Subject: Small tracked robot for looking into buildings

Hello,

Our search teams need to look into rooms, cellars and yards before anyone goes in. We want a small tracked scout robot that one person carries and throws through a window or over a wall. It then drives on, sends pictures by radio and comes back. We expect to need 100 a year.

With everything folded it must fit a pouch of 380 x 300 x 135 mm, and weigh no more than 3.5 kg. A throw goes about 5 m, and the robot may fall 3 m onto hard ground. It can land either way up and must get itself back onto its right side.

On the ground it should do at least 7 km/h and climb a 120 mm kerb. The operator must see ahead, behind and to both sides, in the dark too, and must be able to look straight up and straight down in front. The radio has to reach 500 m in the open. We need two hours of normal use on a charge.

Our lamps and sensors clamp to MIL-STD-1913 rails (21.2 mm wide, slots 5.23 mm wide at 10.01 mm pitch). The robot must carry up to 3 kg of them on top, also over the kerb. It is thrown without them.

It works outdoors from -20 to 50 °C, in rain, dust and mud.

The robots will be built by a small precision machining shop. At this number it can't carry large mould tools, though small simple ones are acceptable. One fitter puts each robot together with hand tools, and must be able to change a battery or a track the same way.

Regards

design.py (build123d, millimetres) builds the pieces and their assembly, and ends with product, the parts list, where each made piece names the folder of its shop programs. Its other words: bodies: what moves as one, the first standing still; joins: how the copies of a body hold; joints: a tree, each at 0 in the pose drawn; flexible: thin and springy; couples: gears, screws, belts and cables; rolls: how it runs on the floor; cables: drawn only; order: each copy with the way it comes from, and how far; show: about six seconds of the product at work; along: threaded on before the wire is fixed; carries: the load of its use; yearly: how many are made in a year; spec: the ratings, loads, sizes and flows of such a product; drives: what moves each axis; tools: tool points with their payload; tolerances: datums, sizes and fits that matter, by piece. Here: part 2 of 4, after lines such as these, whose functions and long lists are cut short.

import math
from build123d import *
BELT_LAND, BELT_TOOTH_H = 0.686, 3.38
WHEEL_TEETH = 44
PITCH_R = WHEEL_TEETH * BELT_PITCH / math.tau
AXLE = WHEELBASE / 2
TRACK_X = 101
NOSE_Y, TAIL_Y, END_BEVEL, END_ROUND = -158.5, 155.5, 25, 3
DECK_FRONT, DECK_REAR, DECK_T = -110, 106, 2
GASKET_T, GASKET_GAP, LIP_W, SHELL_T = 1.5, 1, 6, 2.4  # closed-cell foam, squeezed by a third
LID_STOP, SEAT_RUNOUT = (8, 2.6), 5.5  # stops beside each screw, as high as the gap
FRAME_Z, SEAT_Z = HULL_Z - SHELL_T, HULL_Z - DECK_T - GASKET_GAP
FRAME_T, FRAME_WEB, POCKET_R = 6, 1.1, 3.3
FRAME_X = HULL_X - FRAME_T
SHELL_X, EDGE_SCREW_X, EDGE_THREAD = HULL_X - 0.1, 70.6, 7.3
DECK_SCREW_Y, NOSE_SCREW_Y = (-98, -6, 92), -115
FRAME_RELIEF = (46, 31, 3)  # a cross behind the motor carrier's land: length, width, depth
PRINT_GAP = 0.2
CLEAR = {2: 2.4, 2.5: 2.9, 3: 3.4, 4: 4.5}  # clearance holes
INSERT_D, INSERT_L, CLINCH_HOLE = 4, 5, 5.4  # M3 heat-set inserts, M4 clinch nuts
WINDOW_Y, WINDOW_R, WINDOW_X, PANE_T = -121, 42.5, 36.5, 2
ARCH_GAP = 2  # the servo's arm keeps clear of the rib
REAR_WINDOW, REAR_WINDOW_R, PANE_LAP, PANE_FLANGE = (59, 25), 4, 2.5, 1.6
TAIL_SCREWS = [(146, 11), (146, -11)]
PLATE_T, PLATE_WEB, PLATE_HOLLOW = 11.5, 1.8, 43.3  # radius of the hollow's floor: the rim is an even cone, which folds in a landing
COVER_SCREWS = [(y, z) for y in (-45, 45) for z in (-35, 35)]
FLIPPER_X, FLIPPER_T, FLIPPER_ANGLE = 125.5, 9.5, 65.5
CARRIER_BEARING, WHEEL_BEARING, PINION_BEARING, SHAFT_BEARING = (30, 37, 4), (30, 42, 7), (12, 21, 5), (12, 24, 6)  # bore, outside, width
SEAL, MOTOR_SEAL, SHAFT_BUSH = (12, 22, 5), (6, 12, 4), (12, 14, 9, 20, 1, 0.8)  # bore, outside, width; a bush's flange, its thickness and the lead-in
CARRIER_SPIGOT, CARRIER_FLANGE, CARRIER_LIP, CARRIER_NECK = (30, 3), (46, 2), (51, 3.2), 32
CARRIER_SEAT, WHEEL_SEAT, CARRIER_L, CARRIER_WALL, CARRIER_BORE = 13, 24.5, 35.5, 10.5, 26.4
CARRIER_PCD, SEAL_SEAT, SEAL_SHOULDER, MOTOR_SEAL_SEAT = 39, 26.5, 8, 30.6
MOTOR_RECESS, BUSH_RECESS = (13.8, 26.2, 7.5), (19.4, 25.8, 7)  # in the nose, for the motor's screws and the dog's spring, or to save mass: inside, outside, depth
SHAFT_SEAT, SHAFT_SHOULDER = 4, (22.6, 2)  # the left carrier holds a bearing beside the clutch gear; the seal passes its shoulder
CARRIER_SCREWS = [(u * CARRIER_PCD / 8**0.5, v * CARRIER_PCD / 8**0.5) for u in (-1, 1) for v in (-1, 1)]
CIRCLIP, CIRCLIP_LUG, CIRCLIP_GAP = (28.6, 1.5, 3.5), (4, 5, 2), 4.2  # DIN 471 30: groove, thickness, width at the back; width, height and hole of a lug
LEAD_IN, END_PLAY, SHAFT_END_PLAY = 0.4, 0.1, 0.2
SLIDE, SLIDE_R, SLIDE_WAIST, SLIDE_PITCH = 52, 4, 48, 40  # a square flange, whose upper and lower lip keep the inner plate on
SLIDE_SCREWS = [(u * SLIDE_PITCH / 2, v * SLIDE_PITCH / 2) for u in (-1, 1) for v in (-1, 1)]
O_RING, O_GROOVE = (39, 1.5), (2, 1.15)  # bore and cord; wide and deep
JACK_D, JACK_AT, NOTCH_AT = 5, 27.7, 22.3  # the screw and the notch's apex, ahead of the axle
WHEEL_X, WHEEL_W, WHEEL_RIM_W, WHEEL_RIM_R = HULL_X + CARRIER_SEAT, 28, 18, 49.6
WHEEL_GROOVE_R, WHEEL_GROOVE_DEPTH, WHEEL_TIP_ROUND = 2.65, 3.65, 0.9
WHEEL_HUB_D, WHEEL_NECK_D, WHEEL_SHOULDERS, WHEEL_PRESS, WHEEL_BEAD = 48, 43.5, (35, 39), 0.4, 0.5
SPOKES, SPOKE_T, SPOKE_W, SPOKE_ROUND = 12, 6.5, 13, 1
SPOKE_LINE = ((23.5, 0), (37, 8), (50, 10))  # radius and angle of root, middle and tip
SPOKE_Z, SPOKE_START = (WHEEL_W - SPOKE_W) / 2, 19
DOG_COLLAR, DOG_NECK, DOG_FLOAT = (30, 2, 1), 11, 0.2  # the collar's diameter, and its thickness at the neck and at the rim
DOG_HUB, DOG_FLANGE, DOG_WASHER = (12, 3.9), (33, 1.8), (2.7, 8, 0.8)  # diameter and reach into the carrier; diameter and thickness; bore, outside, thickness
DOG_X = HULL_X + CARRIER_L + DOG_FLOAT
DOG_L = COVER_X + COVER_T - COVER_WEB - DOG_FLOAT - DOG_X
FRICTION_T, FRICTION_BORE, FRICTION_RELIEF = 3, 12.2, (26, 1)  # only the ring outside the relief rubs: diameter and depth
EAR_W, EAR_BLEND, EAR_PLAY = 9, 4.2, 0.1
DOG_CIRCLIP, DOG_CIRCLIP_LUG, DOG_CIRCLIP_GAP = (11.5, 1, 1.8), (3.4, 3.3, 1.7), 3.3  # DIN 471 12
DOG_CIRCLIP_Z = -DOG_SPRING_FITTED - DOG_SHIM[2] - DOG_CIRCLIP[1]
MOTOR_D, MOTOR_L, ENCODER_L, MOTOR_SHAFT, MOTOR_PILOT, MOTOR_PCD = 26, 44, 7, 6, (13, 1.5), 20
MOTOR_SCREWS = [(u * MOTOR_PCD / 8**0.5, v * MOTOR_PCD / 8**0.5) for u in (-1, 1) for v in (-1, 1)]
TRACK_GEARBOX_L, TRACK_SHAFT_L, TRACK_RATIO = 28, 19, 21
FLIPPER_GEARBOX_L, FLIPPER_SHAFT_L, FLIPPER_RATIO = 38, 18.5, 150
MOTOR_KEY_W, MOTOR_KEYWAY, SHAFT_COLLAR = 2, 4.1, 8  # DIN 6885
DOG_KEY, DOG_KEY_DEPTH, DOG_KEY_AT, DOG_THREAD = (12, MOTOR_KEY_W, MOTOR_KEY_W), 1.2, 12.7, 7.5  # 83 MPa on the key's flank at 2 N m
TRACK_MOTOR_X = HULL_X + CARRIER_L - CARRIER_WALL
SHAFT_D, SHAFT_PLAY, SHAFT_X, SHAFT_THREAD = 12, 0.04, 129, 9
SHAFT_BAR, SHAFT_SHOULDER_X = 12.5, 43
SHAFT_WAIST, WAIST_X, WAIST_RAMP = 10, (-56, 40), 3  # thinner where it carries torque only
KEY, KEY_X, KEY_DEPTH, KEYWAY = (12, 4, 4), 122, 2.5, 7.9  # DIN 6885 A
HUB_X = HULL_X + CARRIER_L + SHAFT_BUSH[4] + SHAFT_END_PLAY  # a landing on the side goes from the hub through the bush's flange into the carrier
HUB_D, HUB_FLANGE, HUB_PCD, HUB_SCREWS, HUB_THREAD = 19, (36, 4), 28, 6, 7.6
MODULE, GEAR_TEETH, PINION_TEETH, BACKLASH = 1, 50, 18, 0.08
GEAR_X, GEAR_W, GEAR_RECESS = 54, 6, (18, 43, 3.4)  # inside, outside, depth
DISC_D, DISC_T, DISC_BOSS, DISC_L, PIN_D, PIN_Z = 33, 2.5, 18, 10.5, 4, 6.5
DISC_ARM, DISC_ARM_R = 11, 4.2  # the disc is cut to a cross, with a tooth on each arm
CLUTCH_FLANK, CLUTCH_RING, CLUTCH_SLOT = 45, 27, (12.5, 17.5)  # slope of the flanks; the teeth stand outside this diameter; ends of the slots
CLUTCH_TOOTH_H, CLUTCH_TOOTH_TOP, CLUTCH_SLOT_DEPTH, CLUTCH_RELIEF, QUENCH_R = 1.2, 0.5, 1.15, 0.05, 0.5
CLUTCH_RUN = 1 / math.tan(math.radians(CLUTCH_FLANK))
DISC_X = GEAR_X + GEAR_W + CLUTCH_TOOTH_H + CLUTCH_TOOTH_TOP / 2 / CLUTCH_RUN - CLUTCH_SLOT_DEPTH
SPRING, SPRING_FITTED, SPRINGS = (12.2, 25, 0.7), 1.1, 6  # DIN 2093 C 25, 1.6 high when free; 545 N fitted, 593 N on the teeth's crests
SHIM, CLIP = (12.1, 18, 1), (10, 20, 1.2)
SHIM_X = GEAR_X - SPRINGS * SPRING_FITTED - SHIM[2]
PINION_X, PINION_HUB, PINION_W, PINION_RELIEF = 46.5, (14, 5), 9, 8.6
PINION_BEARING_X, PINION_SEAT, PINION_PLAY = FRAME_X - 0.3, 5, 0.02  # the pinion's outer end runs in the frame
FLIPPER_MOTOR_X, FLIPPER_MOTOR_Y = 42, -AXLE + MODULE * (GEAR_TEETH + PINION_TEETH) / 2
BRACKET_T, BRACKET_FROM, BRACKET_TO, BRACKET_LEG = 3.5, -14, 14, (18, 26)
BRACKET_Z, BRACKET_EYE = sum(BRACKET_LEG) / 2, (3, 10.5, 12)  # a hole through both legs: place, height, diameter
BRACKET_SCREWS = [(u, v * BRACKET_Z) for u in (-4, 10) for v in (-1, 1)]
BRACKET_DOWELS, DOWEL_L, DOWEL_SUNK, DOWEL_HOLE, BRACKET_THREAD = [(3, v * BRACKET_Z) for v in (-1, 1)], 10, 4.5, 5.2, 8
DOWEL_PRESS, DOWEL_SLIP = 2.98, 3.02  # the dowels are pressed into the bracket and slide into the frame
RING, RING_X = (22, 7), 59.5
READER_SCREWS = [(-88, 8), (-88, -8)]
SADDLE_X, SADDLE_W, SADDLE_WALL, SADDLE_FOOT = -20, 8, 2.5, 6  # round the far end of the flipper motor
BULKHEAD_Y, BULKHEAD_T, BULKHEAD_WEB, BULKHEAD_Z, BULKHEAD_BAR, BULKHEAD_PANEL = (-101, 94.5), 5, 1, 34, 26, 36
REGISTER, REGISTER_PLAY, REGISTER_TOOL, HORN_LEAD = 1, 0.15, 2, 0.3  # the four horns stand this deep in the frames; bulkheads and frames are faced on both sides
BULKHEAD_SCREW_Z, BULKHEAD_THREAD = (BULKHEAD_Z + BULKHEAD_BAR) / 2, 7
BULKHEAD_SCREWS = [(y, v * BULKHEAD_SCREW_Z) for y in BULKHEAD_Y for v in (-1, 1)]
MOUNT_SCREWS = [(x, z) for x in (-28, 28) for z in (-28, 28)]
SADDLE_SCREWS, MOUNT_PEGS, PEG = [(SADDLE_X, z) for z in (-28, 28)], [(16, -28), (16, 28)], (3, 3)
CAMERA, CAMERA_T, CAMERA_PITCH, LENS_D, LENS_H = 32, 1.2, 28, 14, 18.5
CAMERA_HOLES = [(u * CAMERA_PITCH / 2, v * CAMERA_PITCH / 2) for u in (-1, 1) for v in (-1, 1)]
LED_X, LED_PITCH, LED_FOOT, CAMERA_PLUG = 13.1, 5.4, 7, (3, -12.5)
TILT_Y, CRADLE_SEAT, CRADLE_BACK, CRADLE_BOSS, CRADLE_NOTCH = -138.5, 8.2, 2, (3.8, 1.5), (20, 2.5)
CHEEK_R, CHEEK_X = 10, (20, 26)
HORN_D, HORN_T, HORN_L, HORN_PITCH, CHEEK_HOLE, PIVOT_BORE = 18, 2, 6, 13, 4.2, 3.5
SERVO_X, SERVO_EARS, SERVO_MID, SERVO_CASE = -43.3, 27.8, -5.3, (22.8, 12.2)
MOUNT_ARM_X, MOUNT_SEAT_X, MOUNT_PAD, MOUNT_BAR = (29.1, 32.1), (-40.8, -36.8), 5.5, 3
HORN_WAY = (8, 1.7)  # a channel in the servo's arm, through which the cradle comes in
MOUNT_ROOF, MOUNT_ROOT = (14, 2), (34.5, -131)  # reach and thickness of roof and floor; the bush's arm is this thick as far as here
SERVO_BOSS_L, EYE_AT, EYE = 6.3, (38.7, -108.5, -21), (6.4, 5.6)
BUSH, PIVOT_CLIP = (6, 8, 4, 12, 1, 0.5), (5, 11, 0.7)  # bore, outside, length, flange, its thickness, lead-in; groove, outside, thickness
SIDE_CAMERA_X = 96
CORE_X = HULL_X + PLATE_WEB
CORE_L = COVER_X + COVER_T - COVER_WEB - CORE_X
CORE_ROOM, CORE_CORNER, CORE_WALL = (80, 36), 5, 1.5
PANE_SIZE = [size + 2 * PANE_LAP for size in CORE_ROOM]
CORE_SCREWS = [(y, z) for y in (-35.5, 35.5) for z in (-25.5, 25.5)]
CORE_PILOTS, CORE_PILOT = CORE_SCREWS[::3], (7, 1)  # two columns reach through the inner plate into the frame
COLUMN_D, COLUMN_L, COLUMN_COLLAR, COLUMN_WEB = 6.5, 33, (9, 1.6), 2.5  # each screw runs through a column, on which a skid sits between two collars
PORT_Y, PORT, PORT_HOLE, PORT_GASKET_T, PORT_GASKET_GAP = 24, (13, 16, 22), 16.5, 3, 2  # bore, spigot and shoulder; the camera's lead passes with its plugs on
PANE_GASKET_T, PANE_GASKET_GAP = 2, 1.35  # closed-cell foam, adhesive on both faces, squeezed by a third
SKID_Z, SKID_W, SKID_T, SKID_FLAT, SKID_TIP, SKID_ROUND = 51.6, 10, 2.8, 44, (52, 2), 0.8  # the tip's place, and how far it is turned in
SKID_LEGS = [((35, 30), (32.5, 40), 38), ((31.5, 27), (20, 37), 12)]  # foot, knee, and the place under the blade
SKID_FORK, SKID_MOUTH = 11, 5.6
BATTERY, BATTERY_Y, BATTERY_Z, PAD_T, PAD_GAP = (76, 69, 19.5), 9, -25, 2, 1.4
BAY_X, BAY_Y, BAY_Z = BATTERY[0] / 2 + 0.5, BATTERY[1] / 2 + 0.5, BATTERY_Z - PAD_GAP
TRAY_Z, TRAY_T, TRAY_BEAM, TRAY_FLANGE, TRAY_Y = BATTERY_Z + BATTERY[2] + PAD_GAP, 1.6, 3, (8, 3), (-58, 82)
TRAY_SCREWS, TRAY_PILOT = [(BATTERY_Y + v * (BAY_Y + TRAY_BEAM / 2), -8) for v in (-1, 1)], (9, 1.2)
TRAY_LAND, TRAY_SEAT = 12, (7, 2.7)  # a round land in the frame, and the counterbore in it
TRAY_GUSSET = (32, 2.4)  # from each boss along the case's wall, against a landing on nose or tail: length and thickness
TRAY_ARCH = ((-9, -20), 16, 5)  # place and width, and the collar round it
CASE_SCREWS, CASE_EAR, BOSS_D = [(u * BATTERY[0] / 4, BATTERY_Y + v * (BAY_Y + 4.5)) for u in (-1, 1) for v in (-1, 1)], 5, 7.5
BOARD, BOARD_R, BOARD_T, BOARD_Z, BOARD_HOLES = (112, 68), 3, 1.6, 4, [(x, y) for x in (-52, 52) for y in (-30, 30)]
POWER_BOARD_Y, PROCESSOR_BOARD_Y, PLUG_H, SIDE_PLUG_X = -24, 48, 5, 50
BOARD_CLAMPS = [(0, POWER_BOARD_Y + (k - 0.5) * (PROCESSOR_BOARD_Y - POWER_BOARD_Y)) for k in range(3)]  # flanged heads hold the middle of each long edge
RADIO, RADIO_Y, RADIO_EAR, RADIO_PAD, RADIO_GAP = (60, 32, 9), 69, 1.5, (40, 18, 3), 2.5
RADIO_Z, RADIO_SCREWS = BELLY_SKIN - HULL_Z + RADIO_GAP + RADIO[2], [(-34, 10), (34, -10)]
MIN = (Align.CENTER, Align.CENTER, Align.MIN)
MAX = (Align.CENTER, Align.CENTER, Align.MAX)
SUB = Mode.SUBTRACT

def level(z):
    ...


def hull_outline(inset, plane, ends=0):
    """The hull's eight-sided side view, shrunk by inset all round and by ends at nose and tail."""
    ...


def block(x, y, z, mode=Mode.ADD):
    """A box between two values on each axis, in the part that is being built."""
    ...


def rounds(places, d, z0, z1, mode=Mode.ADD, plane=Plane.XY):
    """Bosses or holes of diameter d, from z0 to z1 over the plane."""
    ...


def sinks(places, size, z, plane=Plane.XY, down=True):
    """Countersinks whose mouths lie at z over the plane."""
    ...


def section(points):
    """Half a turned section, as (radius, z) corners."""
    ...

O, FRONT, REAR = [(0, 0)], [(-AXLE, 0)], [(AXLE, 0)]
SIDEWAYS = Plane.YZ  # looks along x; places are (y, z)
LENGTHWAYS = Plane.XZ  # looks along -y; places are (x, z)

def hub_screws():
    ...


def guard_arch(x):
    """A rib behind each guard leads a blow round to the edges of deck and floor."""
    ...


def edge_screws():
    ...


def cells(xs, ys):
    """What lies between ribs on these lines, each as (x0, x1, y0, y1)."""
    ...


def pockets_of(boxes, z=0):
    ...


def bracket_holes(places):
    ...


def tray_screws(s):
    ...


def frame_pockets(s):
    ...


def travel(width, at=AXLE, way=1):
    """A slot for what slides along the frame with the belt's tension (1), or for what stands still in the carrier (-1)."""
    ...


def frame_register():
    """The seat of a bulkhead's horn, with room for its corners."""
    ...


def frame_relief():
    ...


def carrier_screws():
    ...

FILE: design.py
def frame(s):
    """A side frame; its pockets face the pod."""
    t = FRAME_T
    with BuildPart() as wall:
        extrude(hull_outline(SHELL_T, Plane.XY, ends=PRINT_GAP), amount=t)
        with BuildSketch():  # seats of the gaskets
            with Locations(*[((DECK_FRONT + DECK_REAR) / 2, v * (SEAT_Z + SEAT_RUNOUT)) for v in (-1, 1)]):
                SlotCenterToCenter(DECK_REAR - DECK_FRONT, 2 * SEAT_RUNOUT)
        extrude(amount=t, mode=SUB)
        extrude(frame_pockets(s), amount=t, mode=SUB)
        extrude(frame_relief(), amount=FRAME_RELIEF[2], mode=SUB)
        rounds(FRONT, CARRIER_SPIGOT[0], 0, t, SUB)
        extrude(travel(CARRIER_SPIGOT[0] + 0.1), amount=t, mode=SUB)
        rounds(carrier_screws() + CORE_SCREWS, 3, 0, t, SUB)
        rounds([(AXLE - JACK_AT, 0)], JACK_D, 0, t, SUB)
        rounds(CORE_PILOTS, CORE_PILOT[0], t - CORE_PILOT[1], t, SUB)
        for y, z in BULKHEAD_SCREWS:
            extrude(frame_register().moved(Pos(y, z)), amount=REGISTER, mode=SUB)
        rounds(BULKHEAD_SCREWS, CLEAR[2.5], 0, t, SUB)
        sinks(BULKHEAD_SCREWS, 2.5, t)
        rounds(TAIL_SCREWS + COVER_SCREWS + tray_screws(s), CLEAR[3], 0, t, SUB)
        rounds(tray_screws(s), TRAY_PILOT[0], 0, TRAY_PILOT[1], SUB)
        rounds(tray_screws(s), *TRAY_SEAT, t, SUB)
        rounds([(PORT_Y, 0)], PORT_HOLE, 0, t, SUB)
        edge = [(y, EDGE_SCREW_X - FRAME_X) for y in (NOSE_SCREW_Y, *DECK_SCREW_Y)]
        for v in (-1, 1):
            rounds(edge, 2.5, v * FRAME_Z, v * (FRAME_Z - EDGE_THREAD), SUB, LENGTHWAYS)
        if s > 0:
            rounds(bracket_holes(BRACKET_SCREWS), CLEAR[3], 0, t, SUB)
            sinks(bracket_holes(BRACKET_SCREWS), 3, t)
            rounds(bracket_holes(BRACKET_DOWELS), DOWEL_SLIP, 0, t, SUB)
            rounds(bracket_holes(O), PINION_BEARING[1] + PINION_PLAY, 0, PINION_SEAT, SUB)
        else:
            rounds(READER_SCREWS, 2.5, 0, t, SUB)
    return wall.part


def make_left_frame():
    return frame(1)


def make_right_frame():
    return frame(-1)


def bulkhead_pocket():
    with BuildSketch() as pocket:
        RectangleRounded(2 * BULKHEAD_PANEL - 4, CAMERA_PITCH - 7, POCKET_R)
        RectangleRounded(CAMERA_PITCH - 7, 2 * BULKHEAD_Z - 6, POCKET_R)
        with GridLocations(BULKHEAD_PANEL + CAMERA_PITCH / 2 + 1.5, 0, 2, 1):
            RectangleRounded(BULKHEAD_PANEL - CAMERA_PITCH / 2 - 5.5, 2 * BULKHEAD_BAR - 5, POCKET_R)
    return pocket.sketch


def make_bulkhead():
    """An H: its flat face carries the camera mount in the nose, or the rear camera in the tail."""
    t, end = BULKHEAD_T, FRAME_X + REGISTER
    with BuildPart() as bulkhead:
        with BuildSketch():
            Rectangle(2 * end, 2 * BULKHEAD_Z)
            with Locations((-FRAME_X, 0), (FRAME_X, 0)):
                RectangleRounded(2 * (FRAME_X - BULKHEAD_PANEL), 2 * BULKHEAD_BAR, 5.5, mode=SUB)
        extrude(amount=t)
        chamfer([e for e in bulkhead.edges().filter_by(Axis.Y) if abs(e.center().X) > FRAME_X], HORN_LEAD)
        extrude(bulkhead_pocket(), amount=t - BULKHEAD_WEB, mode=SUB)
        rounds(MOUNT_SCREWS + SADDLE_SCREWS, 3, 0, t, SUB)
        rounds(MOUNT_PEGS, PEG[0], 0, t, SUB)
        rounds(CAMERA_HOLES, 2, 0, t, SUB)
        for u in (-1, 1):
            rounds([(v * BULKHEAD_SCREW_Z, t / 2) for v in (-1, 1)], 2.5, u * end, u * (end - BULKHEAD_THREAD), SUB, SIDEWAYS)
    return bulkhead.part


def make_hull_gasket():
    with BuildPart() as gasket:
        block((-SHELL_X, SHELL_X), (DECK_FRONT, DECK_REAR), (0, GASKET_T))
        with BuildSketch():
            with Locations((0, (DECK_FRONT + DECK_REAR) / 2)):
                RectangleRounded(2 * FRAME_X - 2, DECK_REAR - DECK_FRONT - 2 * LIP_W + 1, 3)
            with Locations(*edge_screws()):
                SlotOverall(*[size + 0.4 for size in LID_STOP], rotation=90)
        extrude(amount=GASKET_T, mode=SUB)
    return gasket.part


def board_screws():
    return [(x, middle + y) for middle in (POWER_BOARD_Y, PROCESSOR_BOARD_Y) for x, y in BOARD_HOLES]


def radio_screws():
    return [(x, RADIO_Y + y) for x, y in RADIO_SCREWS]


def make_battery_tray():
    """The battery's case, whose end walls run on as beams from frame to frame. The boards stand on top, and the radio hangs behind."""
    top, wall, end, pilot = TRAY_Z + TRAY_T, BAY_X + TRAY_T, FRAME_X - 0.3, FRAME_X + TRAY_PILOT[1] - END_PLAY
    (front, rear), (wide, thick), shallow = TRAY_Y, TRAY_FLANGE, top - 8
    with BuildPart() as tray:
        block((-wall, wall), TRAY_Y, (TRAY_Z, top))
        extrude(pockets_of([(-34, 34, front + 6, BATTERY_Y - BAY_Y - 9), (-34, 28, BATTERY_Y + BAY_Y + 9, rear - 7)], TRAY_Z), amount=TRAY_T, mode=SUB)
        for y in (front, rear - TRAY_T):
            block((-wall, wall), (y, y + TRAY_T), (shallow, top))
        for x in (-wall, BAY_X):
            with BuildSketch(SIDEWAYS.offset(x)):
                Polygon((front, top), (front, shallow), (BATTERY_Y - BAY_Y, BAY_Z), (BATTERY_Y + BAY_Y, BAY_Z), (rear, shallow), (rear, top), align=None)
            extrude(amount=TRAY_T)
        at, size, collar = TRAY_ARCH  # for the battery's leads
        for d, x, mode in ((size + 2 * collar, wall + collar / 2, Mode.ADD), (size, wall + collar, SUB)):
            rounds([at], d, BAY_X, x, mode, SIDEWAYS)
            block((BAY_X, x), (at[0] - d / 2, at[0] + d / 2), (BAY_Z, at[1]), mode)
        block((BAY_X, end), TRAY_Y, (BAY_Z - size, BAY_Z), SUB)
        for (y, z), v in zip(TRAY_SCREWS, (-1, 1)):
            with BuildSketch(LENGTHWAYS.offset(-y)):
                Polygon((-end, top), (-end, z - 6), (-wall - 3, BAY_Z), (wall + 3, BAY_Z), (end, z - 6), (end, top), align=None)
            extrude(amount=TRAY_BEAM / 2, both=True)
            block((-wall, wall), (y, y + v * (TRAY_BEAM / 2 + wide)), (BAY_Z, BAY_Z + thick))
            for u in (-1, 1):
                with BuildSketch(level(top)):
                    corners = [(BAY_X, 0), (end, 0), (end, TRAY_PILOT[0] / 2), (wall, TRAY_GUSSET[0]), (BAY_X, TRAY_GUSSET[0])]
                    Polygon(*[(u * x, y - v * reach) for x, reach in corners[::-u * v]], align=None)
                extrude(amount=-TRAY_GUSSET[1])
                rounds([(y, z)], TRAY_PILOT[0] - 2 * PRINT_GAP, u * (pilot - 11), u * pilot, plane=SIDEWAYS)
                rounds([(y, z)], INSERT_D, u * (pilot - INSERT_L - 2), u * pilot, SUB, SIDEWAYS)
        rounds(CASE_SCREWS, BOSS_D, BAY_Z, BAY_Z + INSERT_L + 3)
        rounds(CASE_SCREWS, INSERT_D, BAY_Z, BAY_Z + INSERT_L + 1.5, SUB)
        for x, y in board_screws():
            block((math.copysign(BAY_X, x), x), (y - 3, y + 3), (top - 5.5, top))
        rounds(board_screws() + BOARD_CLAMPS, BOSS_D, TRAY_Z, BOARD_Z)
        rounds(board_screws() + BOARD_CLAMPS, INSERT_D, top, BOARD_Z, SUB)
        rounds(radio_screws(), BOSS_D, RADIO_Z, top)
        for x, y in radio_screws():
            block((x, math.copysign(wall, x)), (y - 1, y + 1), (RADIO_Z + 6, top))
        rounds(radio_screws(), INSERT_D, RADIO_Z, top, SUB)
    return tray.part


def make_battery_lid():
    """Shuts the case from below and clamps the battery, clear of the floor."""
    wide, long, low = BAY_X + TRAY_T, BAY_Y + TRAY_BEAM, BAY_Z - CASE_EAR
    with BuildPart() as lid:
        block((-wide, wide), (BATTERY_Y - long, BATTERY_Y + long), (low, BAY_Z))
        extrude(pockets_of(cells((-wide - 2, CASE_SCREWS[0][0], 0, CASE_SCREWS[-1][0], wide + 2), (BATTERY_Y - BAY_Y, BATTERY_Y + BAY_Y)), low), amount=CASE_EAR - TRAY_T, mode=SUB)
        rounds(CASE_SCREWS, BOSS_D + 1, low, BAY_Z)
        for x, _ in CASE_SCREWS[::2]:  # a beam from screw to screw bears the pack in a landing
            block((x - TRAY_BEAM / 2, x + TRAY_BEAM / 2), (BATTERY_Y - long, BATTERY_Y + long), (low, BAY_Z))
        for u in (-1, 1):  # lips that find the bay
            block((u * (BAY_X - PRINT_GAP - TRAY_T), u * (BAY_X - PRINT_GAP)), (BATTERY_Y - BAY_Y + PRINT_GAP, BATTERY_Y + BAY_Y - PRINT_GAP), (BAY_Z, BAY_Z + 2))
        rounds(CASE_SCREWS, CLEAR[3] + 0.2, low, BAY_Z, SUB)
    return lid.part


def make_battery_pad():
    with BuildPart() as pad:
        with BuildSketch():
            RectangleRounded(BATTERY[0] - 12, BATTERY[1] - 2, 4)
            RectangleRounded(BATTERY[0] - 22, BATTERY[1] - 26, 4, mode=SUB)
        extrude(amount=PAD_T)
    return pad.part


def board():
    with BuildPart() as laminate:
        with BuildSketch():
            RectangleRounded(*BOARD, BOARD_R)
        extrude(amount=BOARD_T)
        rounds(BOARD_HOLES, 3.2, 0, BOARD_T, SUB)
    return laminate.part


def make_power_board():
    return board()


def make_processor_board():
    return board()

# ---------------------------------------------------------------- pods inside
def make_pod_core():
    """A sealed box for the side camera, with four columns that carry the skids and clamp the inner plate."""
    rebate, shoulder, (collar, high) = CORE_L - PANE_T - PANE_GASKET_GAP, FRAME_X + FRAME_WEB + PORT_GASKET_GAP - CORE_X, COLUMN_COLLAR
    skid, room = TRACK_X - CORE_X, SKID_W / 2 + PRINT_GAP
    with BuildPart() as core:
        with BuildSketch():
            RectangleRounded(*[size + 2 * CORE_WALL for size in CORE_ROOM], CORE_CORNER + CORE_WALL)
        extrude(amount=rebate)
        with BuildSketch(level(rebate - CORE_WALL)):
            RectangleRounded(*[size + 2 * (CORE_WALL + PRINT_GAP) for size in PANE_SIZE], CORE_CORNER + PANE_LAP + CORE_WALL + PRINT_GAP)
        extrude(amount=CORE_L - rebate + CORE_WALL - PRINT_GAP)
        rounds(CORE_SCREWS, COLUMN_D, 0, COLUMN_L)
        for z in (0, skid - room - high, skid + room):
            rounds(CORE_SCREWS, collar, z, z + high)
        for y, z in CORE_SCREWS:
            block((y - COLUMN_WEB / 2, y + COLUMN_WEB / 2), (0, z), (0, COLUMN_L))
        with BuildSketch(level(CORE_WALL)):
            RectangleRounded(*CORE_ROOM, CORE_CORNER)
        extrude(amount=CORE_L, mode=SUB)
        with BuildSketch(level(rebate)):
            RectangleRounded(*[size + 2 * PRINT_GAP for size in PANE_SIZE], CORE_CORNER + PANE_LAP + PRINT_GAP)
        extrude(amount=CORE_L, mode=SUB)
        seat = SIDE_CAMERA_X - CORE_X
        rounds(CAMERA_HOLES, 5, CORE_WALL, seat)
        rounds(CAMERA_HOLES, 1.7, seat - 7, seat, SUB)
        rounds(CORE_PILOTS, CORE_PILOT[0] - 0.3, PRINT_GAP - PLATE_WEB - CORE_PILOT[1], 0)
        rounds(CORE_SCREWS, CLEAR[3] + 0.2, -PLATE_WEB - CORE_PILOT[1], COLUMN_L, SUB)
        (bore, spigot, flange), tip = [size / 2 for size in PORT], FRAME_X - 1 - CORE_X
        port = [(bore, 0), (bore, tip), (spigot - 0.6, tip), (spigot, tip + 0.6), (spigot, shoulder), (flange, shoulder), (flange, shoulder + CORE_WALL), (spigot, 0)]
        revolve(section(port).moved(Pos(PORT_Y, 0)), Axis((PORT_Y, 0, 0), (0, 0, 1)))
        rounds([(PORT_Y, 0)], PORT[0], 0, CORE_WALL, SUB)
    return core.part


def make_skid():
    """A blade on four bowed legs; two forks snap over the core's columns."""
    (tip, drop), middle, forks = SKID_TIP, SKID_Z - SKID_T / 2, CORE_SCREWS[1::2]
    with BuildPart() as skid:
        with BuildSketch():
            with Locations((0, middle)):
                SlotCenterToCenter(2 * SKID_FLAT, SKID_T)
            for u in (-1, 1):
                SlotArc(Edge.make_line((u * SKID_FLAT, middle), (u * tip, middle - drop)), SKID_T)
                for foot, knee, top in SKID_LEGS:
                    SlotArc(Edge.make_three_point_arc(*[(u * y, z) for y, z in (foot, knee, (top, middle))]), SKID_T)
            with Locations(*forks):
                Circle(SKID_FORK / 2)
            fillet([v for v in vertices() if v.Y < SKID_Z - SKID_T + 0.01 and abs(v.X) < SKID_FLAT - 1], SKID_ROUND)
            with Locations(*forks):
                Circle((COLUMN_D + PRINT_GAP) / 2, mode=SUB)
                half = [(SKID_MOUTH / 2, 0), (SKID_MOUTH / 2, -COLUMN_D / 2.5), (COLUMN_D / 2 + 1, -SKID_FORK / 2)]
                Polygon(*[(-y, z) for y, z in half], *half[::-1], align=None, mode=SUB)
        extrude(amount=SKID_W)
    return skid.part


def make_port_gasket():
    with BuildPart() as gasket:
        rounds(O, PORT[2], 0, PORT_GASKET_T)
        rounds(O, PORT[1], 0, PORT_GASKET_T, SUB)
    return gasket.part


def make_window_gasket():
    with BuildPart() as gasket:
        with BuildSketch():
            RectangleRounded(*PANE_SIZE, CORE_CORNER + PANE_LAP)
            RectangleRounded(*CORE_ROOM, CORE_CORNER, mode=SUB)
        extrude(amount=PANE_GASKET_T)
    return gasket.part


def carrier_outside(flange):
    """From the spigot in the frame, over the flange's corners, to the seat of the wheel's two bearings."""
    (spigot, deep), seat, c = CARRIER_SPIGOT, WHEEL_BEARING[0] / 2 - 0.007, LEAD_IN
    spigot = spigot / 2 - 0.015
    return [(spigot - c, -deep), (spigot, c - deep), (spigot, 0), *flange, (CARRIER_NECK / 2, CARRIER_LIP[1]),
            (CARRIER_NECK / 2, CARRIER_SEAT), (seat, CARRIER_SEAT), (seat, CARRIER_L - c), (seat - c, CARRIER_L)]


def circlip_groove():
    start = WHEEL_SEAT + WHEEL_BEARING[2] + END_PLAY
    return start, start + CIRCLIP[1] + 0.1


def carrier(flange, bore):
    """The turned body of either carrier, in the part that is being built."""
    (g0, g1), root = circlip_groove(), CIRCLIP[0] / 2
    revolve(section(carrier_outside(flange) + bore[::-1]), Axis.Z)
    revolve(section([(root, g0), (root + 1, g0), (root + 1, g1), (root, g1)]), Axis.Z, mode=SUB)


def motor_carrier_turning():
    """Flange and bore: the motor's face, pilot and lip seal from behind. In a landing on the side, the dog's hub stops on the seal's shoulder."""
    floor, c, corner = CARRIER_L - CARRIER_WALL, LEAD_IN, math.ceil((SLIDE / 2 - SLIDE_R) * 2**0.5 + SLIDE_R)
    pilot, deep, seal, seat = MOTOR_PILOT[0] / 2, floor + MOTOR_PILOT[1] + 0.2, MOTOR_SEAL[1] / 2, MOTOR_SEAL_SEAT
    stop, mouth = CARRIER_L - DOG_HUB[1], MOTOR_RECESS[0] / 2 + c
    return [(corner, 0), (corner, CARRIER_LIP[1])], [
        (CARRIER_BORE / 2 + c, -CARRIER_SPIGOT[1]), (CARRIER_BORE / 2, c - CARRIER_SPIGOT[1]), (CARRIER_BORE / 2, floor), (pilot + c, floor), (pilot, floor + c), (pilot, deep),
        (seal, deep + pilot - seal), (seal, seat), (SEAL_SHOULDER / 2, seat), (SEAL_SHOULDER / 2, stop), (mouth, stop), (mouth, CARRIER_L)]


def shaft_carrier_turning():
    """Flange with the lip that keeps the inner plate on, and bore: bearing and lip seal from behind, the bush from the front."""
    (flange, high), (lip, top), seal, bush, c = CARRIER_FLANGE, CARRIER_LIP, SEAL[1] / 2, SHAFT_BUSH[1] / 2, LEAD_IN
    mouth, race, shoulder, land = SEAL_SEAT - SEAL[2] - 1, SHAFT_BEARING[1] / 2, SHAFT_SHOULDER[0] / 2, SHAFT_SEAT + SHAFT_SHOULDER[1]
    return [(flange / 2, 0), (flange / 2, high), (lip / 2, high), (lip / 2, top)], [
        (race + c, -CARRIER_SPIGOT[1]), (race, c - CARRIER_SPIGOT[1]), (race, SHAFT_SEAT), (shoulder, SHAFT_SEAT), (shoulder, land), (CARRIER_BORE / 2, land), (CARRIER_BORE / 2, mouth),
        (shoulder, mouth), (seal, mouth + 1), (seal, SEAL_SEAT), (bush, SEAL_SEAT), (bush, CARRIER_L - c), (bush + c, CARRIER_L)]


def slide_outline():
    with BuildSketch() as outline:
        RectangleRounded(SLIDE, SLIDE, SLIDE_R)
        Polygon((-NOTCH_AT, 0), (-SLIDE, SLIDE - NOTCH_AT), (-SLIDE, NOTCH_AT - SLIDE), align=None, mode=SUB)
        fillet(vertices().sort_by_distance((-NOTCH_AT, 0))[0], JACK_D / 2 - 0.3)
    return outline.sketch


def nose_recess(inner, outer, deep):
    return section([(inner / 2, CARRIER_L - deep), (outer / 2, CARRIER_L - deep), (outer / 2, CARRIER_L), (inner / 2, CARRIER_L)])


def make_motor_carrier():
    ring = O_RING[0] / 2
    with BuildPart() as part:
        carrier(*motor_carrier_turning())
        extrude(slide_outline(), amount=CARRIER_L, both=True, mode=Mode.INTERSECT)
        for v in (-1, 1):
            block((-SLIDE, SLIDE), (v * SLIDE_WAIST / 2, v * SLIDE), (0, CARRIER_FLANGE[1]), SUB)
        revolve(section([(ring, 0), (ring + O_GROOVE[0], 0), (ring + O_GROOVE[0], O_GROOVE[1]), (ring, O_GROOVE[1])]), Axis.Z, mode=SUB)
        for u, v in SLIDE_SCREWS:
            extrude(travel(CLEAR[3], u, -1).moved(Pos(0, v)), amount=CARRIER_LIP[1], mode=SUB)
        rounds(MOTOR_SCREWS, CLEAR[2.5], CARRIER_L - CARRIER_WALL, CARRIER_L, SUB)
        revolve(nose_recess(*MOTOR_RECESS), Axis.Z, mode=SUB)
        sinks(MOTOR_SCREWS, 2.5, CARRIER_L - MOTOR_RECESS[2])
    return part.part


def make_shaft_carrier():
    with BuildPart() as part:
        carrier(*shaft_carrier_turning())
        revolve(nose_recess(*BUSH_RECESS), Axis.Z, mode=SUB)
        rounds(CARRIER_SCREWS, CLEAR[3], 0, CARRIER_LIP[1], SUB)
    return part.part


def wheel_teeth():
    """HTD 8M: round grooves that run out over rounded tips."""
    outside, groove, tip = PITCH_R - BELT_LAND, WHEEL_GROOVE_R, WHEEL_TIP_ROUND
    centre, crest = Vector(outside - WHEEL_GROOVE_DEPTH + groove, 0), outside - tip
    spread = math.degrees(math.acos((centre.X**2 + crest**2 - (groove + tip)**2) / (2 * centre.X * crest)))
    corner = Vector(crest, 0).rotate(Axis.Z, spread)
    flank, top = centre + (corner - centre) * groove / (groove + tip), corner * outside / crest
    with BuildLine() as tooth:
        ThreePointArc((flank.X, -flank.Y), (centre.X - groove, 0), flank)
        RadiusArc(flank, top, -tip)
        RadiusArc((top.X, -top.Y), (flank.X, -flank.Y), -tip)
        RadiusArc(top, Vector(top.X, -top.Y).rotate(Axis.Z, 360 / WHEEL_TEETH), -outside)
    return Face(Wire([edge.rotate(Axis.Z, (k + 0.5) * 360 / WHEEL_TEETH) for k in range(WHEEL_TEETH) for edge in tooth.edges()]))


def wheel_bore():
    """Each bearing is pressed in from its own side, up to its shoulder, and stays tight when the wheel is warm; a bead snaps over the large one."""
    (_, small, deep), (_, big, wide), (first, second), c = CARRIER_BEARING, WHEEL_BEARING, [size / 2 for size in WHEEL_SHOULDERS], 2 * LEAD_IN
    small, big, mouth, seat = (small - WHEEL_PRESS) / 2, (big - WHEEL_PRESS) / 2, big / 2 + 0.2, WHEEL_SEAT - CARRIER_SEAT
    return [(small + c, 0), (small, c), (small, deep), (first, deep), (first, deep + 2), (second, deep + 2), (second, seat),
            (big, seat), (big, seat + wide), (big - WHEEL_BEAD, seat + wide + END_PLAY), (big - WHEEL_BEAD, seat + wide + 1), (mouth, seat + wide + 3), (mouth, WHEEL_W)]


def wheel_windows():
    """The gaps between the spokes; as the wheel is turned, a key reaches each of the carrier's five screws through them."""
    line = [Vector(r, 0).rotate(Axis.Z, SPOKE_START + angle) for r, angle in SPOKE_LINE]
    with BuildSketch() as windows:
        Circle(WHEEL_RIM_R)
        Circle(WHEEL_HUB_D / 2, mode=SUB)
        with PolarLocations(0, SPOKES):
            SlotArc(Edge.make_three_point_arc(*line), SPOKE_T, mode=SUB)
        fillet(vertices(), SPOKE_ROUND)
    return windows.sketch


def make_wheel():
    neck, hub, edge = WHEEL_NECK_D / 2, WHEEL_HUB_D / 2, (WHEEL_W - WHEEL_RIM_W) / 2
    with BuildPart() as wheel:
        extrude(wheel_teeth().moved(Pos(0, 0, edge)), amount=WHEEL_RIM_W, dir=(0, 0, 1))
        for z in (0, WHEEL_W - SPOKE_Z):
            rounds(O, 2 * WHEEL_RIM_R, z, z + SPOKE_Z, SUB)
        extrude(wheel_windows(), amount=WHEEL_W, mode=SUB)
        revolve(section([(0, 0), (neck, 0), (neck, SPOKE_Z), (hub, SPOKE_Z), (hub, WHEEL_W), (0, WHEEL_W)]), Axis.Z)
        revolve(section([(0, 0), *wheel_bore(), (0, WHEEL_W)]), Axis.Z, mode=SUB)
        with BuildSketch(SIDEWAYS):  # two slots take the friction plate's ears
            w, c, floor = EAR_W / 2 + EAR_PLAY, 2 * LEAD_IN, DOG_X - WHEEL_X
            Polygon((-w, floor), (w, floor), (w, WHEEL_W - c), (w + c, WHEEL_W), (-w - c, WHEEL_W), (-w, WHEEL_W - c), align=None)
        extrude(amount=hub + 1, both=True, mode=SUB)
    return wheel.part


def motor_bore(z0, z1):
    """Bore and keyway for a gear motor's shaft, in the part that is being built."""
    rounds(O, MOTOR_SHAFT, z0, z1, SUB)
    block((0, MOTOR_KEYWAY), (-MOTOR_KEY_W / 2, MOTOR_KEY_W / 2), (z0, z1), SUB)


def dog_outside():
    """From the hub's end over collar and neck to the flange's face."""
    (hub, reach), (collar, root, rim), (flange, thick), face, c = DOG_HUB, DOG_COLLAR, DOG_FLANGE, FRICTION_T, LEAD_IN
    return [(hub / 2 - c, -reach), (hub / 2, c - reach), (hub / 2, face), (collar / 2, face), (collar / 2, face + rim), (DOG_NECK / 2, face + root), (DOG_NECK / 2, DOG_L - thick),
            (flange / 2 - c, DOG_L - thick), (flange / 2, DOG_L - thick + c), (flange / 2, DOG_L - c), (flange / 2 - c, DOG_L)]


def dog_recess():
    """Diameter and floor of the room for the washer on the shaft's end."""
    return DOG_WASHER[1] + 0.5, TRACK_MOTOR_X + TRACK_SHAFT_L - END_PLAY - DOG_X


def dog_groove():
    """The spring keeps the circlip on the flank toward the hub's end."""
    return DOG_CIRCLIP_Z, DOG_CIRCLIP_Z + DOG_CIRCLIP[1] + 0.1


def make_drive_dog():
    """Goes on after the wheel, in plain sight, with its clutch."""
    (g0, g1), root = dog_groove(), DOG_CIRCLIP[0] / 2
    with BuildPart() as dog:
        revolve(section([(0, -DOG_HUB[1]), *dog_outside(), (0, DOG_L)]), Axis.Z)
        revolve(section([(root, g0), (root + 1, g0), (root + 1, g1), (root, g1)]), Axis.Z, mode=SUB)
        motor_bore(-DOG_HUB[1], DOG_L)
        rounds(O, *dog_recess(), DOG_L, SUB)
    return dog.part


def friction_outline():
    with BuildSketch() as outline:
        Circle(WHEEL_HUB_D / 2)
        Rectangle(2 * WHEEL_HUB_D, EAR_W, mode=Mode.INTERSECT)
        Circle(DOG_COLLAR[0] / 2)
        fillet([v for v in vertices() if abs(v.X) < DOG_COLLAR[0] / 2], EAR_BLEND)
    return outline.sketch


def make_friction_plate():
    relief, deep = FRICTION_RELIEF
    with BuildPart() as plate:
        extrude(friction_outline(), amount=FRICTION_T)
        rounds(O, relief, FRICTION_T - deep, FRICTION_T, SUB)
        rounds(O, FRICTION_BORE, 0, FRICTION_T, SUB)
    return plate.part


# ---------------------------------------------------------------- flipper drive
def clip_groove():
    return SHIM_X - CLIP[2] - 0.05, SHIM_X


def shaft_end(way):
    """The turned length of the right (-1) or left (1) end, from its tip to the bar's own skin."""
    r, c, shoulder = (SHAFT_D - SHAFT_PLAY) / 2, 0.6, SHAFT_SHOULDER_X if way > 0 else RING_X - 1
    return [(r - c, way * SHAFT_X), (r, way * (SHAFT_X - c)), (r, way * (shoulder + 0.5)), (SHAFT_BAR / 2, way * shoulder)]


def shaft_waist():
    (start, end), bar, waist = WAIST_X, SHAFT_BAR / 2, SHAFT_WAIST / 2
    return [(bar, start), (waist, start + WAIST_RAMP), (waist, end - WAIST_RAMP), (bar, end)]


def make_flipper_shaft():
    g0, g1 = clip_groove()
    with BuildPart() as shaft:
        revolve(section([(0, -SHAFT_X), *shaft_end(-1), *shaft_waist(), *shaft_end(1)[::-1], (0, SHAFT_X)]), Axis.Z)
        revolve(section([(CLIP[0] / 2, g0), (SHAFT_BAR, g0), (SHAFT_BAR, g1), (CLIP[0] / 2, g1)]), Axis.Z, mode=SUB)
        with BuildSketch(SIDEWAYS.offset(SHAFT_D / 2 - KEY_DEPTH)):  # both key seats in line, so that the flippers are
            with Locations((0, -KEY_X), (0, KEY_X)):
                SlotOverall(*KEY[:2], rotation=90)
        extrude(amount=KEY_DEPTH, mode=SUB)
        rounds([(0, DISC_X + PIN_Z)], PIN_D, -SHAFT_D, SHAFT_D, SUB, SIDEWAYS)
        for u in (-1, 1):
            rounds(O, 3, u * SHAFT_X, u * (SHAFT_X - SHAFT_THREAD), SUB)
    return shaft.part


def hub_outside():
    length, face, r, c = SHAFT_X - HUB_X, FLIPPER_X - HUB_X, HUB_D / 2 - 0.025, LEAD_IN
    back, flange = face - HUB_FLANGE[1], HUB_FLANGE[0] / 2
    return [(r - c, 0), (r, c), (r, back), (flange, back), (flange, face), (r, face), (r, length - c), (r - c, length)]


def make_flipper_hub():
    outside, bore = hub_outside(), SHAFT_D / 2
    length, back, face = outside[-1][1], outside[2][1], outside[4][1]
    with BuildPart() as hub:
        revolve(section([(bore, LEAD_IN), (bore + LEAD_IN, 0), *outside, (bore, length)]), Axis.Z)
        block((0, KEYWAY), (-KEY[1] / 2, KEY[1] / 2), (0, length), SUB)
        rounds(hub_screws(), CLEAR[3], back, face, SUB)
        sinks(hub_screws(), 3, back, down=False)
    return hub.part


def gear_outline(teeth, z=0):
    """Involute teeth of 20 degrees, one of them on the x axis."""
    pitch = MODULE * teeth / 2
    base, root, tip = pitch * math.cos(math.radians(20)), pitch - 1.25 * MODULE, pitch + MODULE
    roll = lambda r: math.tan(math.acos(base / r)) - math.acos(base / r)
    half = lambda r: (math.pi * MODULE / 2 - BACKLASH) / (2 * pitch) + roll(pitch) - roll(max(r, base))
    start, edges = max(base, root), []
    for k in range(teeth):
        at = lambda r, way, step=0: (r * math.cos(a := (k + step) * math.tau / teeth + way * half(r)), r * math.sin(a), z)
        flank = [start, (start + tip) / 2, tip]
        edges += [Edge.make_line(at(root, -1), at(start, -1))] if root < start else []
        edges += [Edge.make_three_point_arc(*[at(r, -1) for r in flank]), Edge.make_three_point_arc(at(tip, -1), at(tip, 0), at(tip, 1)),
                  Edge.make_three_point_arc(*[at(r, 1) for r in flank[::-1]])]
        edges += [Edge.make_line(at(start, 1), at(root, 1))] if root < start else []
        edges.append(Edge.make_three_point_arc(at(root, 1), at(root, 0, 0.5), at(root, -1, 1)))
    return Face(Wire(edges))


def make_clutch_gear():
    """Runs free on the shaft; the springs press its four V-slots onto the disc's teeth."""
    deep, half, (start, end), (inner, outer, sunk) = CLUTCH_SLOT_DEPTH, CLUTCH_SLOT_DEPTH * CLUTCH_RUN, CLUTCH_SLOT, GEAR_RECESS
    with BuildPart() as slot:
        with BuildSketch(SIDEWAYS.offset(start)):
            Polygon((-half, GEAR_W), (0, GEAR_W - deep), (half, GEAR_W), align=None)
        extrude(amount=end - start)
        with Locations((start, 0, GEAR_W), (end, 0, GEAR_W)):
            Cone(0, half, deep, align=MAX)
        root = GEAR_W - deep - CLUTCH_RELIEF + QUENCH_R  # a round root doesn't crack in the quench
        rounds([(0, root)], 2 * QUENCH_R, start, end, plane=SIDEWAYS)
        with Locations((start, 0, root), (end, 0, root)):
            Sphere(QUENCH_R)
    with BuildPart() as gear:
        extrude(gear_outline(GEAR_TEETH), amount=GEAR_W, dir=(0, 0, 1))
        with BuildSketch(Plane.XZ):
            Polygon((inner / 2, 0), (outer / 2, 0), (outer / 2, sunk), (inner / 2, sunk), align=None)
            fillet(vertices().group_by(Axis.Y)[-1], 2 * QUENCH_R)
        revolve(axis=Axis.Z, mode=SUB)
        with PolarLocations(0, 4):
            add(slot.part, mode=SUB)
        rounds(O, SHAFT_D, 0, GEAR_W, SUB)
    return gear.part


def disc_gaps():
    with BuildSketch() as gaps:
        with GridLocations(DISC_ARM + DISC_D / 2, DISC_ARM + DISC_D / 2, 2, 2):
            RectangleRounded(DISC_D / 2, DISC_D / 2, DISC_ARM_R)
    return gaps.sketch


def make_clutch_disc():
    top, foot = CLUTCH_TOOTH_TOP / 2, CLUTCH_TOOTH_TOP / 2 + CLUTCH_TOOTH_H * CLUTCH_RUN
    with BuildPart() as disc:
        for plane in (SIDEWAYS, LENGTHWAYS):
            with BuildSketch(plane):
                Polygon((-foot, 0), (-top, -CLUTCH_TOOTH_H), (top, -CLUTCH_TOOTH_H), (foot, 0), align=None)
            extrude(amount=DISC_D, both=True)
        rounds(O, DISC_D, -CLUTCH_TOOTH_H, 0, Mode.INTERSECT)
        rounds(O, CLUTCH_RING, -CLUTCH_TOOTH_H, 0, SUB)
        rounds(O, DISC_D, 0, DISC_T)
        rounds(O, DISC_BOSS, DISC_T, DISC_L)
        fillet(disc.edges().filter_by_position(Axis.Z, DISC_T, DISC_T).sort_by(SortBy.RADIUS)[0], QUENCH_R)
        extrude(disc_gaps(), amount=DISC_T, mode=SUB)
        rounds(O, SHAFT_D, 0, DISC_L, SUB)
        rounds([(0, PIN_Z)], PIN_D, -DISC_BOSS, DISC_BOSS, SUB, SIDEWAYS)
    return disc.part


def pinion_journal():
    """From the teeth over the bearing's shoulder to the outer end."""
    r, neck, seat, c = PINION_BEARING[0] / 2 + 0.004, PINION_HUB[0] / 2, PINION_BEARING_X - PINION_X, LEAD_IN
    end = seat + PINION_BEARING[2]
    return [(neck, PINION_HUB[1] + PINION_W), (neck, seat), (r, seat), (r, end - c), (r - c, end)]


def make_pinion():
    (hub, high), journal = PINION_HUB, pinion_journal()
    with BuildPart() as pinion:
        extrude(gear_outline(PINION_TEETH, high), amount=PINION_W, dir=(0, 0, 1))
        rounds(O, hub, 0, high)
        motor_bore(0, high + PINION_W)
        revolve(section([(PINION_RELIEF / 2, journal[0][1]), *journal, (PINION_RELIEF / 2, journal[-1][1])]), Axis.Z)
        rounds([(0, high / 2)], 3, -hub, 0, SUB, SIDEWAYS)
    return pinion.part


def make_motor_saddle():
    """Ties the far end of the flipper motor to the front bulkhead."""
    back, reach, r = BULKHEAD_Y[0] + BULKHEAD_T / 2, SADDLE_SCREWS[-1][1] + 4, MOTOR_D / 2 + SADDLE_WALL
    with BuildPart() as saddle:
        with BuildSketch(SIDEWAYS.offset(SADDLE_X)):
            half = [(back, reach), (back + SADDLE_FOOT, reach), (back + SADDLE_FOOT, reach - 9), (FLIPPER_MOTOR_Y, r - 0.5)]
            Polygon(*[(y, -z) for y, z in half], *half[::-1], align=None)
            with Locations((FLIPPER_MOTOR_Y, 0)):
                Circle(r)
        extrude(amount=SADDLE_W / 2, both=True)
        rounds(bracket_holes(O), MOTOR_D + 0.1, SADDLE_X - SADDLE_W, SADDLE_X + SADDLE_W, SUB, SIDEWAYS)
        rounds(SADDLE_SCREWS, CLEAR[3] + 0.2, -back, -back - SADDLE_FOOT, SUB, LENGTHWAYS)
    return saddle.part


def make_motor_bracket():
    high, (inner, outer), leg = FRAME_X - FLIPPER_MOTOR_X, BRACKET_LEG, BRACKET_SCREWS[0][0] - 4
    with BuildPart() as bracket:
        with BuildSketch():
            half = [(BRACKET_TO, outer), (leg, outer), (BRACKET_FROM, inner - 8)]
            Polygon(*half, *[(u, -v) for u, v in half[::-1]], align=None)
        extrude(amount=BRACKET_T)
        for v in (-1, 1):
            block((leg, BRACKET_TO), (v * inner, v * outer), (0, high))
        rounds([BRACKET_EYE[:2]], BRACKET_EYE[2], -outer, outer, SUB, LENGTHWAYS)
        rounds(O, MOTOR_PILOT[0], 0, BRACKET_T, SUB)
        rounds(MOTOR_SCREWS, CLEAR[2.5], 0, BRACKET_T, SUB)
        sinks(MOTOR_SCREWS, 2.5, BRACKET_T)
        rounds(BRACKET_SCREWS, 3, high - BRACKET_THREAD, high, SUB)
        rounds(BRACKET_DOWELS, DOWEL_PRESS, high - DOWEL_HOLE, high, SUB)
    return bracket.part


# ---------------------------------------------------------------- tilting camera
def make_camera_cradle():
    """Turns about x; the camera looks along z, from four bosses that keep its solder joints off the plate."""
    (inner, outer), (boss, high), (notch, deep) = CHEEK_X, CRADLE_BOSS, CRADLE_NOTCH
    back = -CRADLE_SEAT - high - CRADLE_BACK
    with BuildPart() as cradle:
        with BuildSketch(level(back)):
            quarter = [(outer, CHEEK_R), (CAMERA / 2 + 1, CAMERA / 2)]
            half = quarter + [(-x, y) for x, y in quarter[::-1]]
            Polygon(*half, *[(x, -y) for x, y in half[::-1]], align=None)
            RectangleRounded(CAMERA - 10, CAMERA - 10, 3.5, mode=SUB)
            with GridLocations(0, CAMERA + 2 * deep, 1, 2):
                RectangleRounded(notch, 4 * deep, POCKET_R, mode=SUB)
        extrude(amount=CRADLE_BACK)
        rounds(CAMERA_HOLES, boss, back, -CRADLE_SEAT)
        with BuildSketch(SIDEWAYS.offset(inner)) as cheek:
            Circle(CHEEK_R)
            Rectangle(2 * CHEEK_R, -back, align=(Align.CENTER, Align.MAX))
        for x in (0, -inner - outer):
            extrude(cheek.sketch.moved(Pos(x, 0, 0)), amount=outer - inner)
        rounds(CAMERA_HOLES, 2, back, -CRADLE_SEAT, SUB)
        rounds(horn_holes(), 2, -outer, outer, SUB, SIDEWAYS)
        rounds(O, CHEEK_HOLE, -outer, outer, SUB, SIDEWAYS)  # for the horn's screw and its key
    return cradle.part


def pivot_groove():
    start = MOUNT_ARM_X[1] + END_PLAY - CHEEK_X[1]
    return start, start + PIVOT_CLIP[2] + 0.05


def pivot_outside():
    journal, end = BUSH[0] / 2 - 0.02, pivot_groove()[1] + 1.2
    return [(HORN_D / 2, 0), (HORN_D / 2, HORN_T), (journal, HORN_T), (journal, end - LEAD_IN), (journal - LEAD_IN, end)]


def horn_holes():
    return [(0, v * HORN_PITCH / 2) for v in (-1, 1)]


def make_tilt_pivot():
    outside, (g0, g1), root = pivot_outside(), pivot_groove(), PIVOT_CLIP[0] / 2
    with BuildPart() as pivot:
        revolve(section([(PIVOT_BORE / 2, 0), *outside, (PIVOT_BORE / 2, outside[-1][1])]), Axis.Z)
        revolve(section([(root, g0), (root + 1, g0), (root + 1, g1), (root, g1)]), Axis.Z, mode=SUB)
        rounds(horn_holes(), CLEAR[2], 0, HORN_T, SUB)
        sinks(horn_holes(), 2, HORN_T)
    return pivot.part


def servo_screws():
    return [(TILT_Y, SERVO_MID + v * SERVO_EARS / 2) for v in (-1, 1)]

def make_camera_mount():
    """A box round the flipper shaft, with two arms: one holds the bush, the other the servo.."""
    back, bar, (roof, thick), (root, end) = BULKHEAD_Y[0] - BULKHEAD_T / 2, MOUNT_SCREWS[-1][1], MOUNT_ROOF, MOUNT_ROOT
    with BuildPart() as mount:
        for x, reach, low, high in (((MOUNT_ARM_X[0], root), 8, -6, 6), (MOUNT_SEAT_X, 8.5, -23, 12.5)):
            with BuildSketch(SIDEWAYS.offset(x[0])) as arm:
                Polygon((back, -bar + 4), (back, bar - 4), (back - roof, bar - 4), (TILT_Y - reach, high), (TILT_Y - reach, low), (back - roof, 4 - bar), align=None)
                fillet(arm.vertices().group_by(Axis.X)[0], 3)
                with Locations((back, 0)):
                    SlotCenterToCenter(2 * (back + AXLE), SHAFT_D + 3, mode=SUB)
            extrude(amount=x[1] - x[0])
        block((MOUNT_ARM_X[1], root), (NOSE_Y, end), (-bar, bar), SUB)
        extrude(guard_arch(MOUNT_SEAT_X[0]).moved(Pos(0, ARCH_GAP, 0)), amount=MOUNT_SEAT_X[1] - MOUNT_SEAT_X[0], mode=SUB)
        for v in (-1, 1):
            block((MOUNT_SEAT_X[0], root), (back - MOUNT_BAR, back), (v * (bar - 6), v * (bar + 4)))
            block((MOUNT_SEAT_X[0], root), (back - roof, back), (v * (bar - 4 - thick), v * (bar - 4)))
        rounds(MOUNT_PEGS, PEG[0] - 0.3, -back, -back - PEG[1], plane=LENGTHWAYS)
        rounds(MOUNT_SCREWS, 8, -back, MOUNT_PAD - back, plane=LENGTHWAYS)
        rounds(MOUNT_SCREWS, CLEAR[3] + 0.2, -back, MOUNT_PAD - back, SUB, LENGTHWAYS)
        rounds([(TILT_Y, 0)], BUSH[1], *MOUNT_ARM_X, SUB, SIDEWAYS)
        (long, wide), bosses = [size / 2 + 0.25 for size in SERVO_CASE], (MOUNT_SEAT_X[0], MOUNT_SEAT_X[0] + SERVO_BOSS_L)
        rounds(servo_screws(), 5, *bosses, plane=SIDEWAYS)
        block(bosses, (TILT_Y - wide, TILT_Y + wide), (SERVO_MID - long, SERVO_MID + long), SUB)
        rounds(servo_screws(), 1.7, *bosses, SUB, SIDEWAYS)
        block((MOUNT_SEAT_X[1] - HORN_WAY[1], MOUNT_SEAT_X[1]), (NOSE_Y, TILT_Y), (-HORN_WAY[0] / 2, HORN_WAY[0] / 2), SUB)
        (x, y, z), (w, h), wall = EYE_AT, [size / 2 for size in EYE], 1.5  # an eye takes the pull of the tilt cable and keeps the wires off the gears
        block((root, x + w + wall), (y - wall, y + wall), (z - h - wall, z + h + wall))
        block((x - w, x + w), (y - wall, y + wall), (z - h, z + h), SUB)
        block((x + w - 1.2, x + w), (y - wall, y + wall), (z, z + h + wall), SUB)
    return mount.part


# ---------------------------------------------------------------- bought units
def tube(bore, outside, z0, z1):
    with BuildPart() as ring:
        rounds(O, outside, z0, z1)
        if bore:
            rounds(O, bore, z0, z1, SUB)
    return ring.part


def turned(points):
    with BuildPart() as part:
        revolve(section(points), Axis.Z)
    return part.part


def bearing_ring(size, outer):
    bore, outside, width = size
    split = bore + 0.32 * (outside - bore)
    return tube(split + 0.5, outside, 0, width) if outer else tube(bore, split, 0, width)


def gear_motor(gearbox, encoder):
    with BuildPart() as case:
        rounds(O, MOTOR_D, -gearbox, 0)
        rounds(O, MOTOR_D - 0.2, -gearbox - MOTOR_L - encoder, -gearbox)
        rounds(O, MOTOR_PILOT[0] - 0.02, 0, MOTOR_PILOT[1])
        rounds(O, MOTOR_SHAFT + 0.02, -8, MOTOR_PILOT[1], SUB)
        rounds(O, SHAFT_COLLAR + 0.2, -8, -6.8, SUB)
        rounds(MOTOR_SCREWS, 2.5, -7, 0, SUB)
    return case.part


def output_shaft(length):
    rounds(O, MOTOR_SHAFT - 0.02, -7.9, length)
    rounds(O, SHAFT_COLLAR, -7.9, -6.9)


def make_flipper_motor_shaft():
    with BuildPart() as shaft:
        output_shaft(FLIPPER_SHAFT_L)
        with BuildSketch(SIDEWAYS):
            with Locations((0, FLIPPER_SHAFT_L - 6.5)):
                SlotOverall(12, MOTOR_KEY_W - 0.02, rotation=90)
        extrude(amount=MOTOR_KEYWAY - 0.3)
    return shaft.part


def make_track_motor_shaft():
    """With a key seat and a tapped centre hole."""
    with BuildPart() as shaft:
        output_shaft(TRACK_SHAFT_L)
        chamfer(shaft.edges().sort_by(Axis.Z)[-1], LEAD_IN)
        add(key(DOG_KEY).moved(Pos(MOTOR_SHAFT / 2 - DOG_KEY_DEPTH, 0, DOG_KEY_AT)), mode=SUB)
        rounds(O, 2.5, TRACK_SHAFT_L - DOG_THREAD, TRACK_SHAFT_L, SUB)
    return shaft.part


def make_camera_board():
    with BuildPart() as laminate:
        with BuildSketch():
            RectangleRounded(CAMERA, CAMERA, 1.5)
        extrude(amount=CAMERA_T)
        rounds(CAMERA_HOLES, CLEAR[2], 0, CAMERA_T, SUB)
        for x, y, w, h in ((-6, 12, 5, 4), (4, 12.5, 6, 3), (-7, -12, 4, 4)):
            block((x - w / 2, x + w / 2), (y - h / 2, y + h / 2), (CAMERA_T, CAMERA_T + 1.2))
    return laminate.part


def make_camera_lens():
    r = LENS_D / 2
    with BuildPart() as lens:
        revolve(section([(0, 0), (r, 0), (r, 10), (r - 1, 10), (r - 1, LENS_H - 4), (r, LENS_H - 4), (r, LENS_H), (r - 2, LENS_H), (r - 4, LENS_H - 1.2), (0, LENS_H - 0.6)]), Axis.Z)
        block((-r - 0.3, r + 0.3), (-r - 1, r + 1), (0, 4.5))
    return lens.part


def make_camera_leds():
    with BuildPart() as cluster:
        with GridLocations(LED_PITCH, LED_PITCH, 2, 3):
            with Locations((0, 0, LED_FOOT)):
                Cylinder(2.9, 1, align=MIN)
                Cylinder(2.45, 8.5, align=MIN)
        fillet(cluster.edges().group_by(Axis.Z)[-1], 2.3)
        with GridLocations(LED_PITCH - 1, LED_PITCH, 2, 3), GridLocations(0, 2.54, 1, 2):
            Box(0.5, 0.5, LED_FOOT, align=MIN)
    return cluster.part


def make_camera_plug():
    with BuildPart() as plug:
        Box(7.5, 3.6, 5, align=MIN)
    return plug.part


def make_servo_case():
    """Ears on z = 0, output along z, the long end toward -x."""
    (long, wide), mid = SERVO_CASE, SERVO_MID
    with BuildPart() as case:
        block((mid - long / 2, mid + long / 2), (-wide / 2, wide / 2), (-15.9, 6.8))
        block((mid - 16.15, mid + 16.15), (-wide / 2, wide / 2), (0, 2.5))
        rounds([(z, 0) for _, z in servo_screws()], 2.3, 0, 2.5, SUB)
        rounds(O, 11.6, 6.8, 10.8)
        rounds([(-6.6, 0)], 5.6, 6.8, 10.8)
        rounds(O, 4.85, 6.8, 10.8, SUB)
    return case.part


def spline(z0, z1, mode):
    tip = 2.38 if mode == SUB else 2.4
    with BuildSketch(level(z0)) as teeth:
        Polygon(*[Vector(tip - 0.25 * (k % 2), 0).rotate(Axis.Z, k * 180 / 21) for k in range(42)], align=None)
    extrude(teeth.sketch, amount=z1 - z0, mode=mode)


def make_servo_output():
    with BuildPart() as output:
        rounds(O, 4.8, 6.9, 11)
        spline(11, 13.8, Mode.ADD)
        rounds(O, 2, 8, 13.8, SUB)
    return output.part


def make_servo_horn():
    """Its face on z = 0, its hub toward -z."""
    with BuildPart() as horn:
        rounds(O, HORN_D, -HORN_T, 0)
        rounds(O, 7, -HORN_L, -HORN_T)
        spline(-HORN_L, SERVO_X + 13.8 + CHEEK_X[1], SUB)
        rounds(O, 2.2, -HORN_L, 0, SUB)
        rounds(horn_holes(), CLEAR[2], -HORN_T, 0, SUB)
        sinks(horn_holes(), 2, -HORN_T, down=False)
    return horn.part


def make_encoder_ring():
    with BuildPart() as ring:
        rounds(O, RING[0], 0, RING[1])
        rounds(O, SHAFT_D, 0, RING[1], SUB)
        rounds([(0, RING[1] / 2)], 3, 0, RING[0], SUB, SIDEWAYS)
    return ring.part


def make_encoder_reader():
    with BuildPart() as reader:
        block((-AXLE + RING[0] / 2 + 0.7, READER_SCREWS[0][0] + 4), (-12, 12), (-RING[1], 0))
        rounds(READER_SCREWS, CLEAR[2.5], -RING[1], 0, SUB)
        sinks(READER_SCREWS, 2.5, -RING[1], down=False)
    return reader.part


def disc_spring(fitted):
    bore, outside, t = SPRING
    return turned([(outside / 2, 0), (outside / 2, t), (bore / 2, fitted), (bore / 2, fitted - t)])


def e_clip(size):
    groove, outside, t = size
    with BuildPart() as clip:
        with BuildSketch():
            Circle(outside / 2)
            Circle(groove / 2, mode=SUB)
            jaw = [(0, 0.43 * groove), (0.3 * groove, 0.43 * groove), (outside / 2, 0.65 * groove)]
            Polygon(*[(x, -y) for x, y in jaw], *jaw[::-1], align=None, mode=SUB)
        extrude(amount=t)
    return clip.part
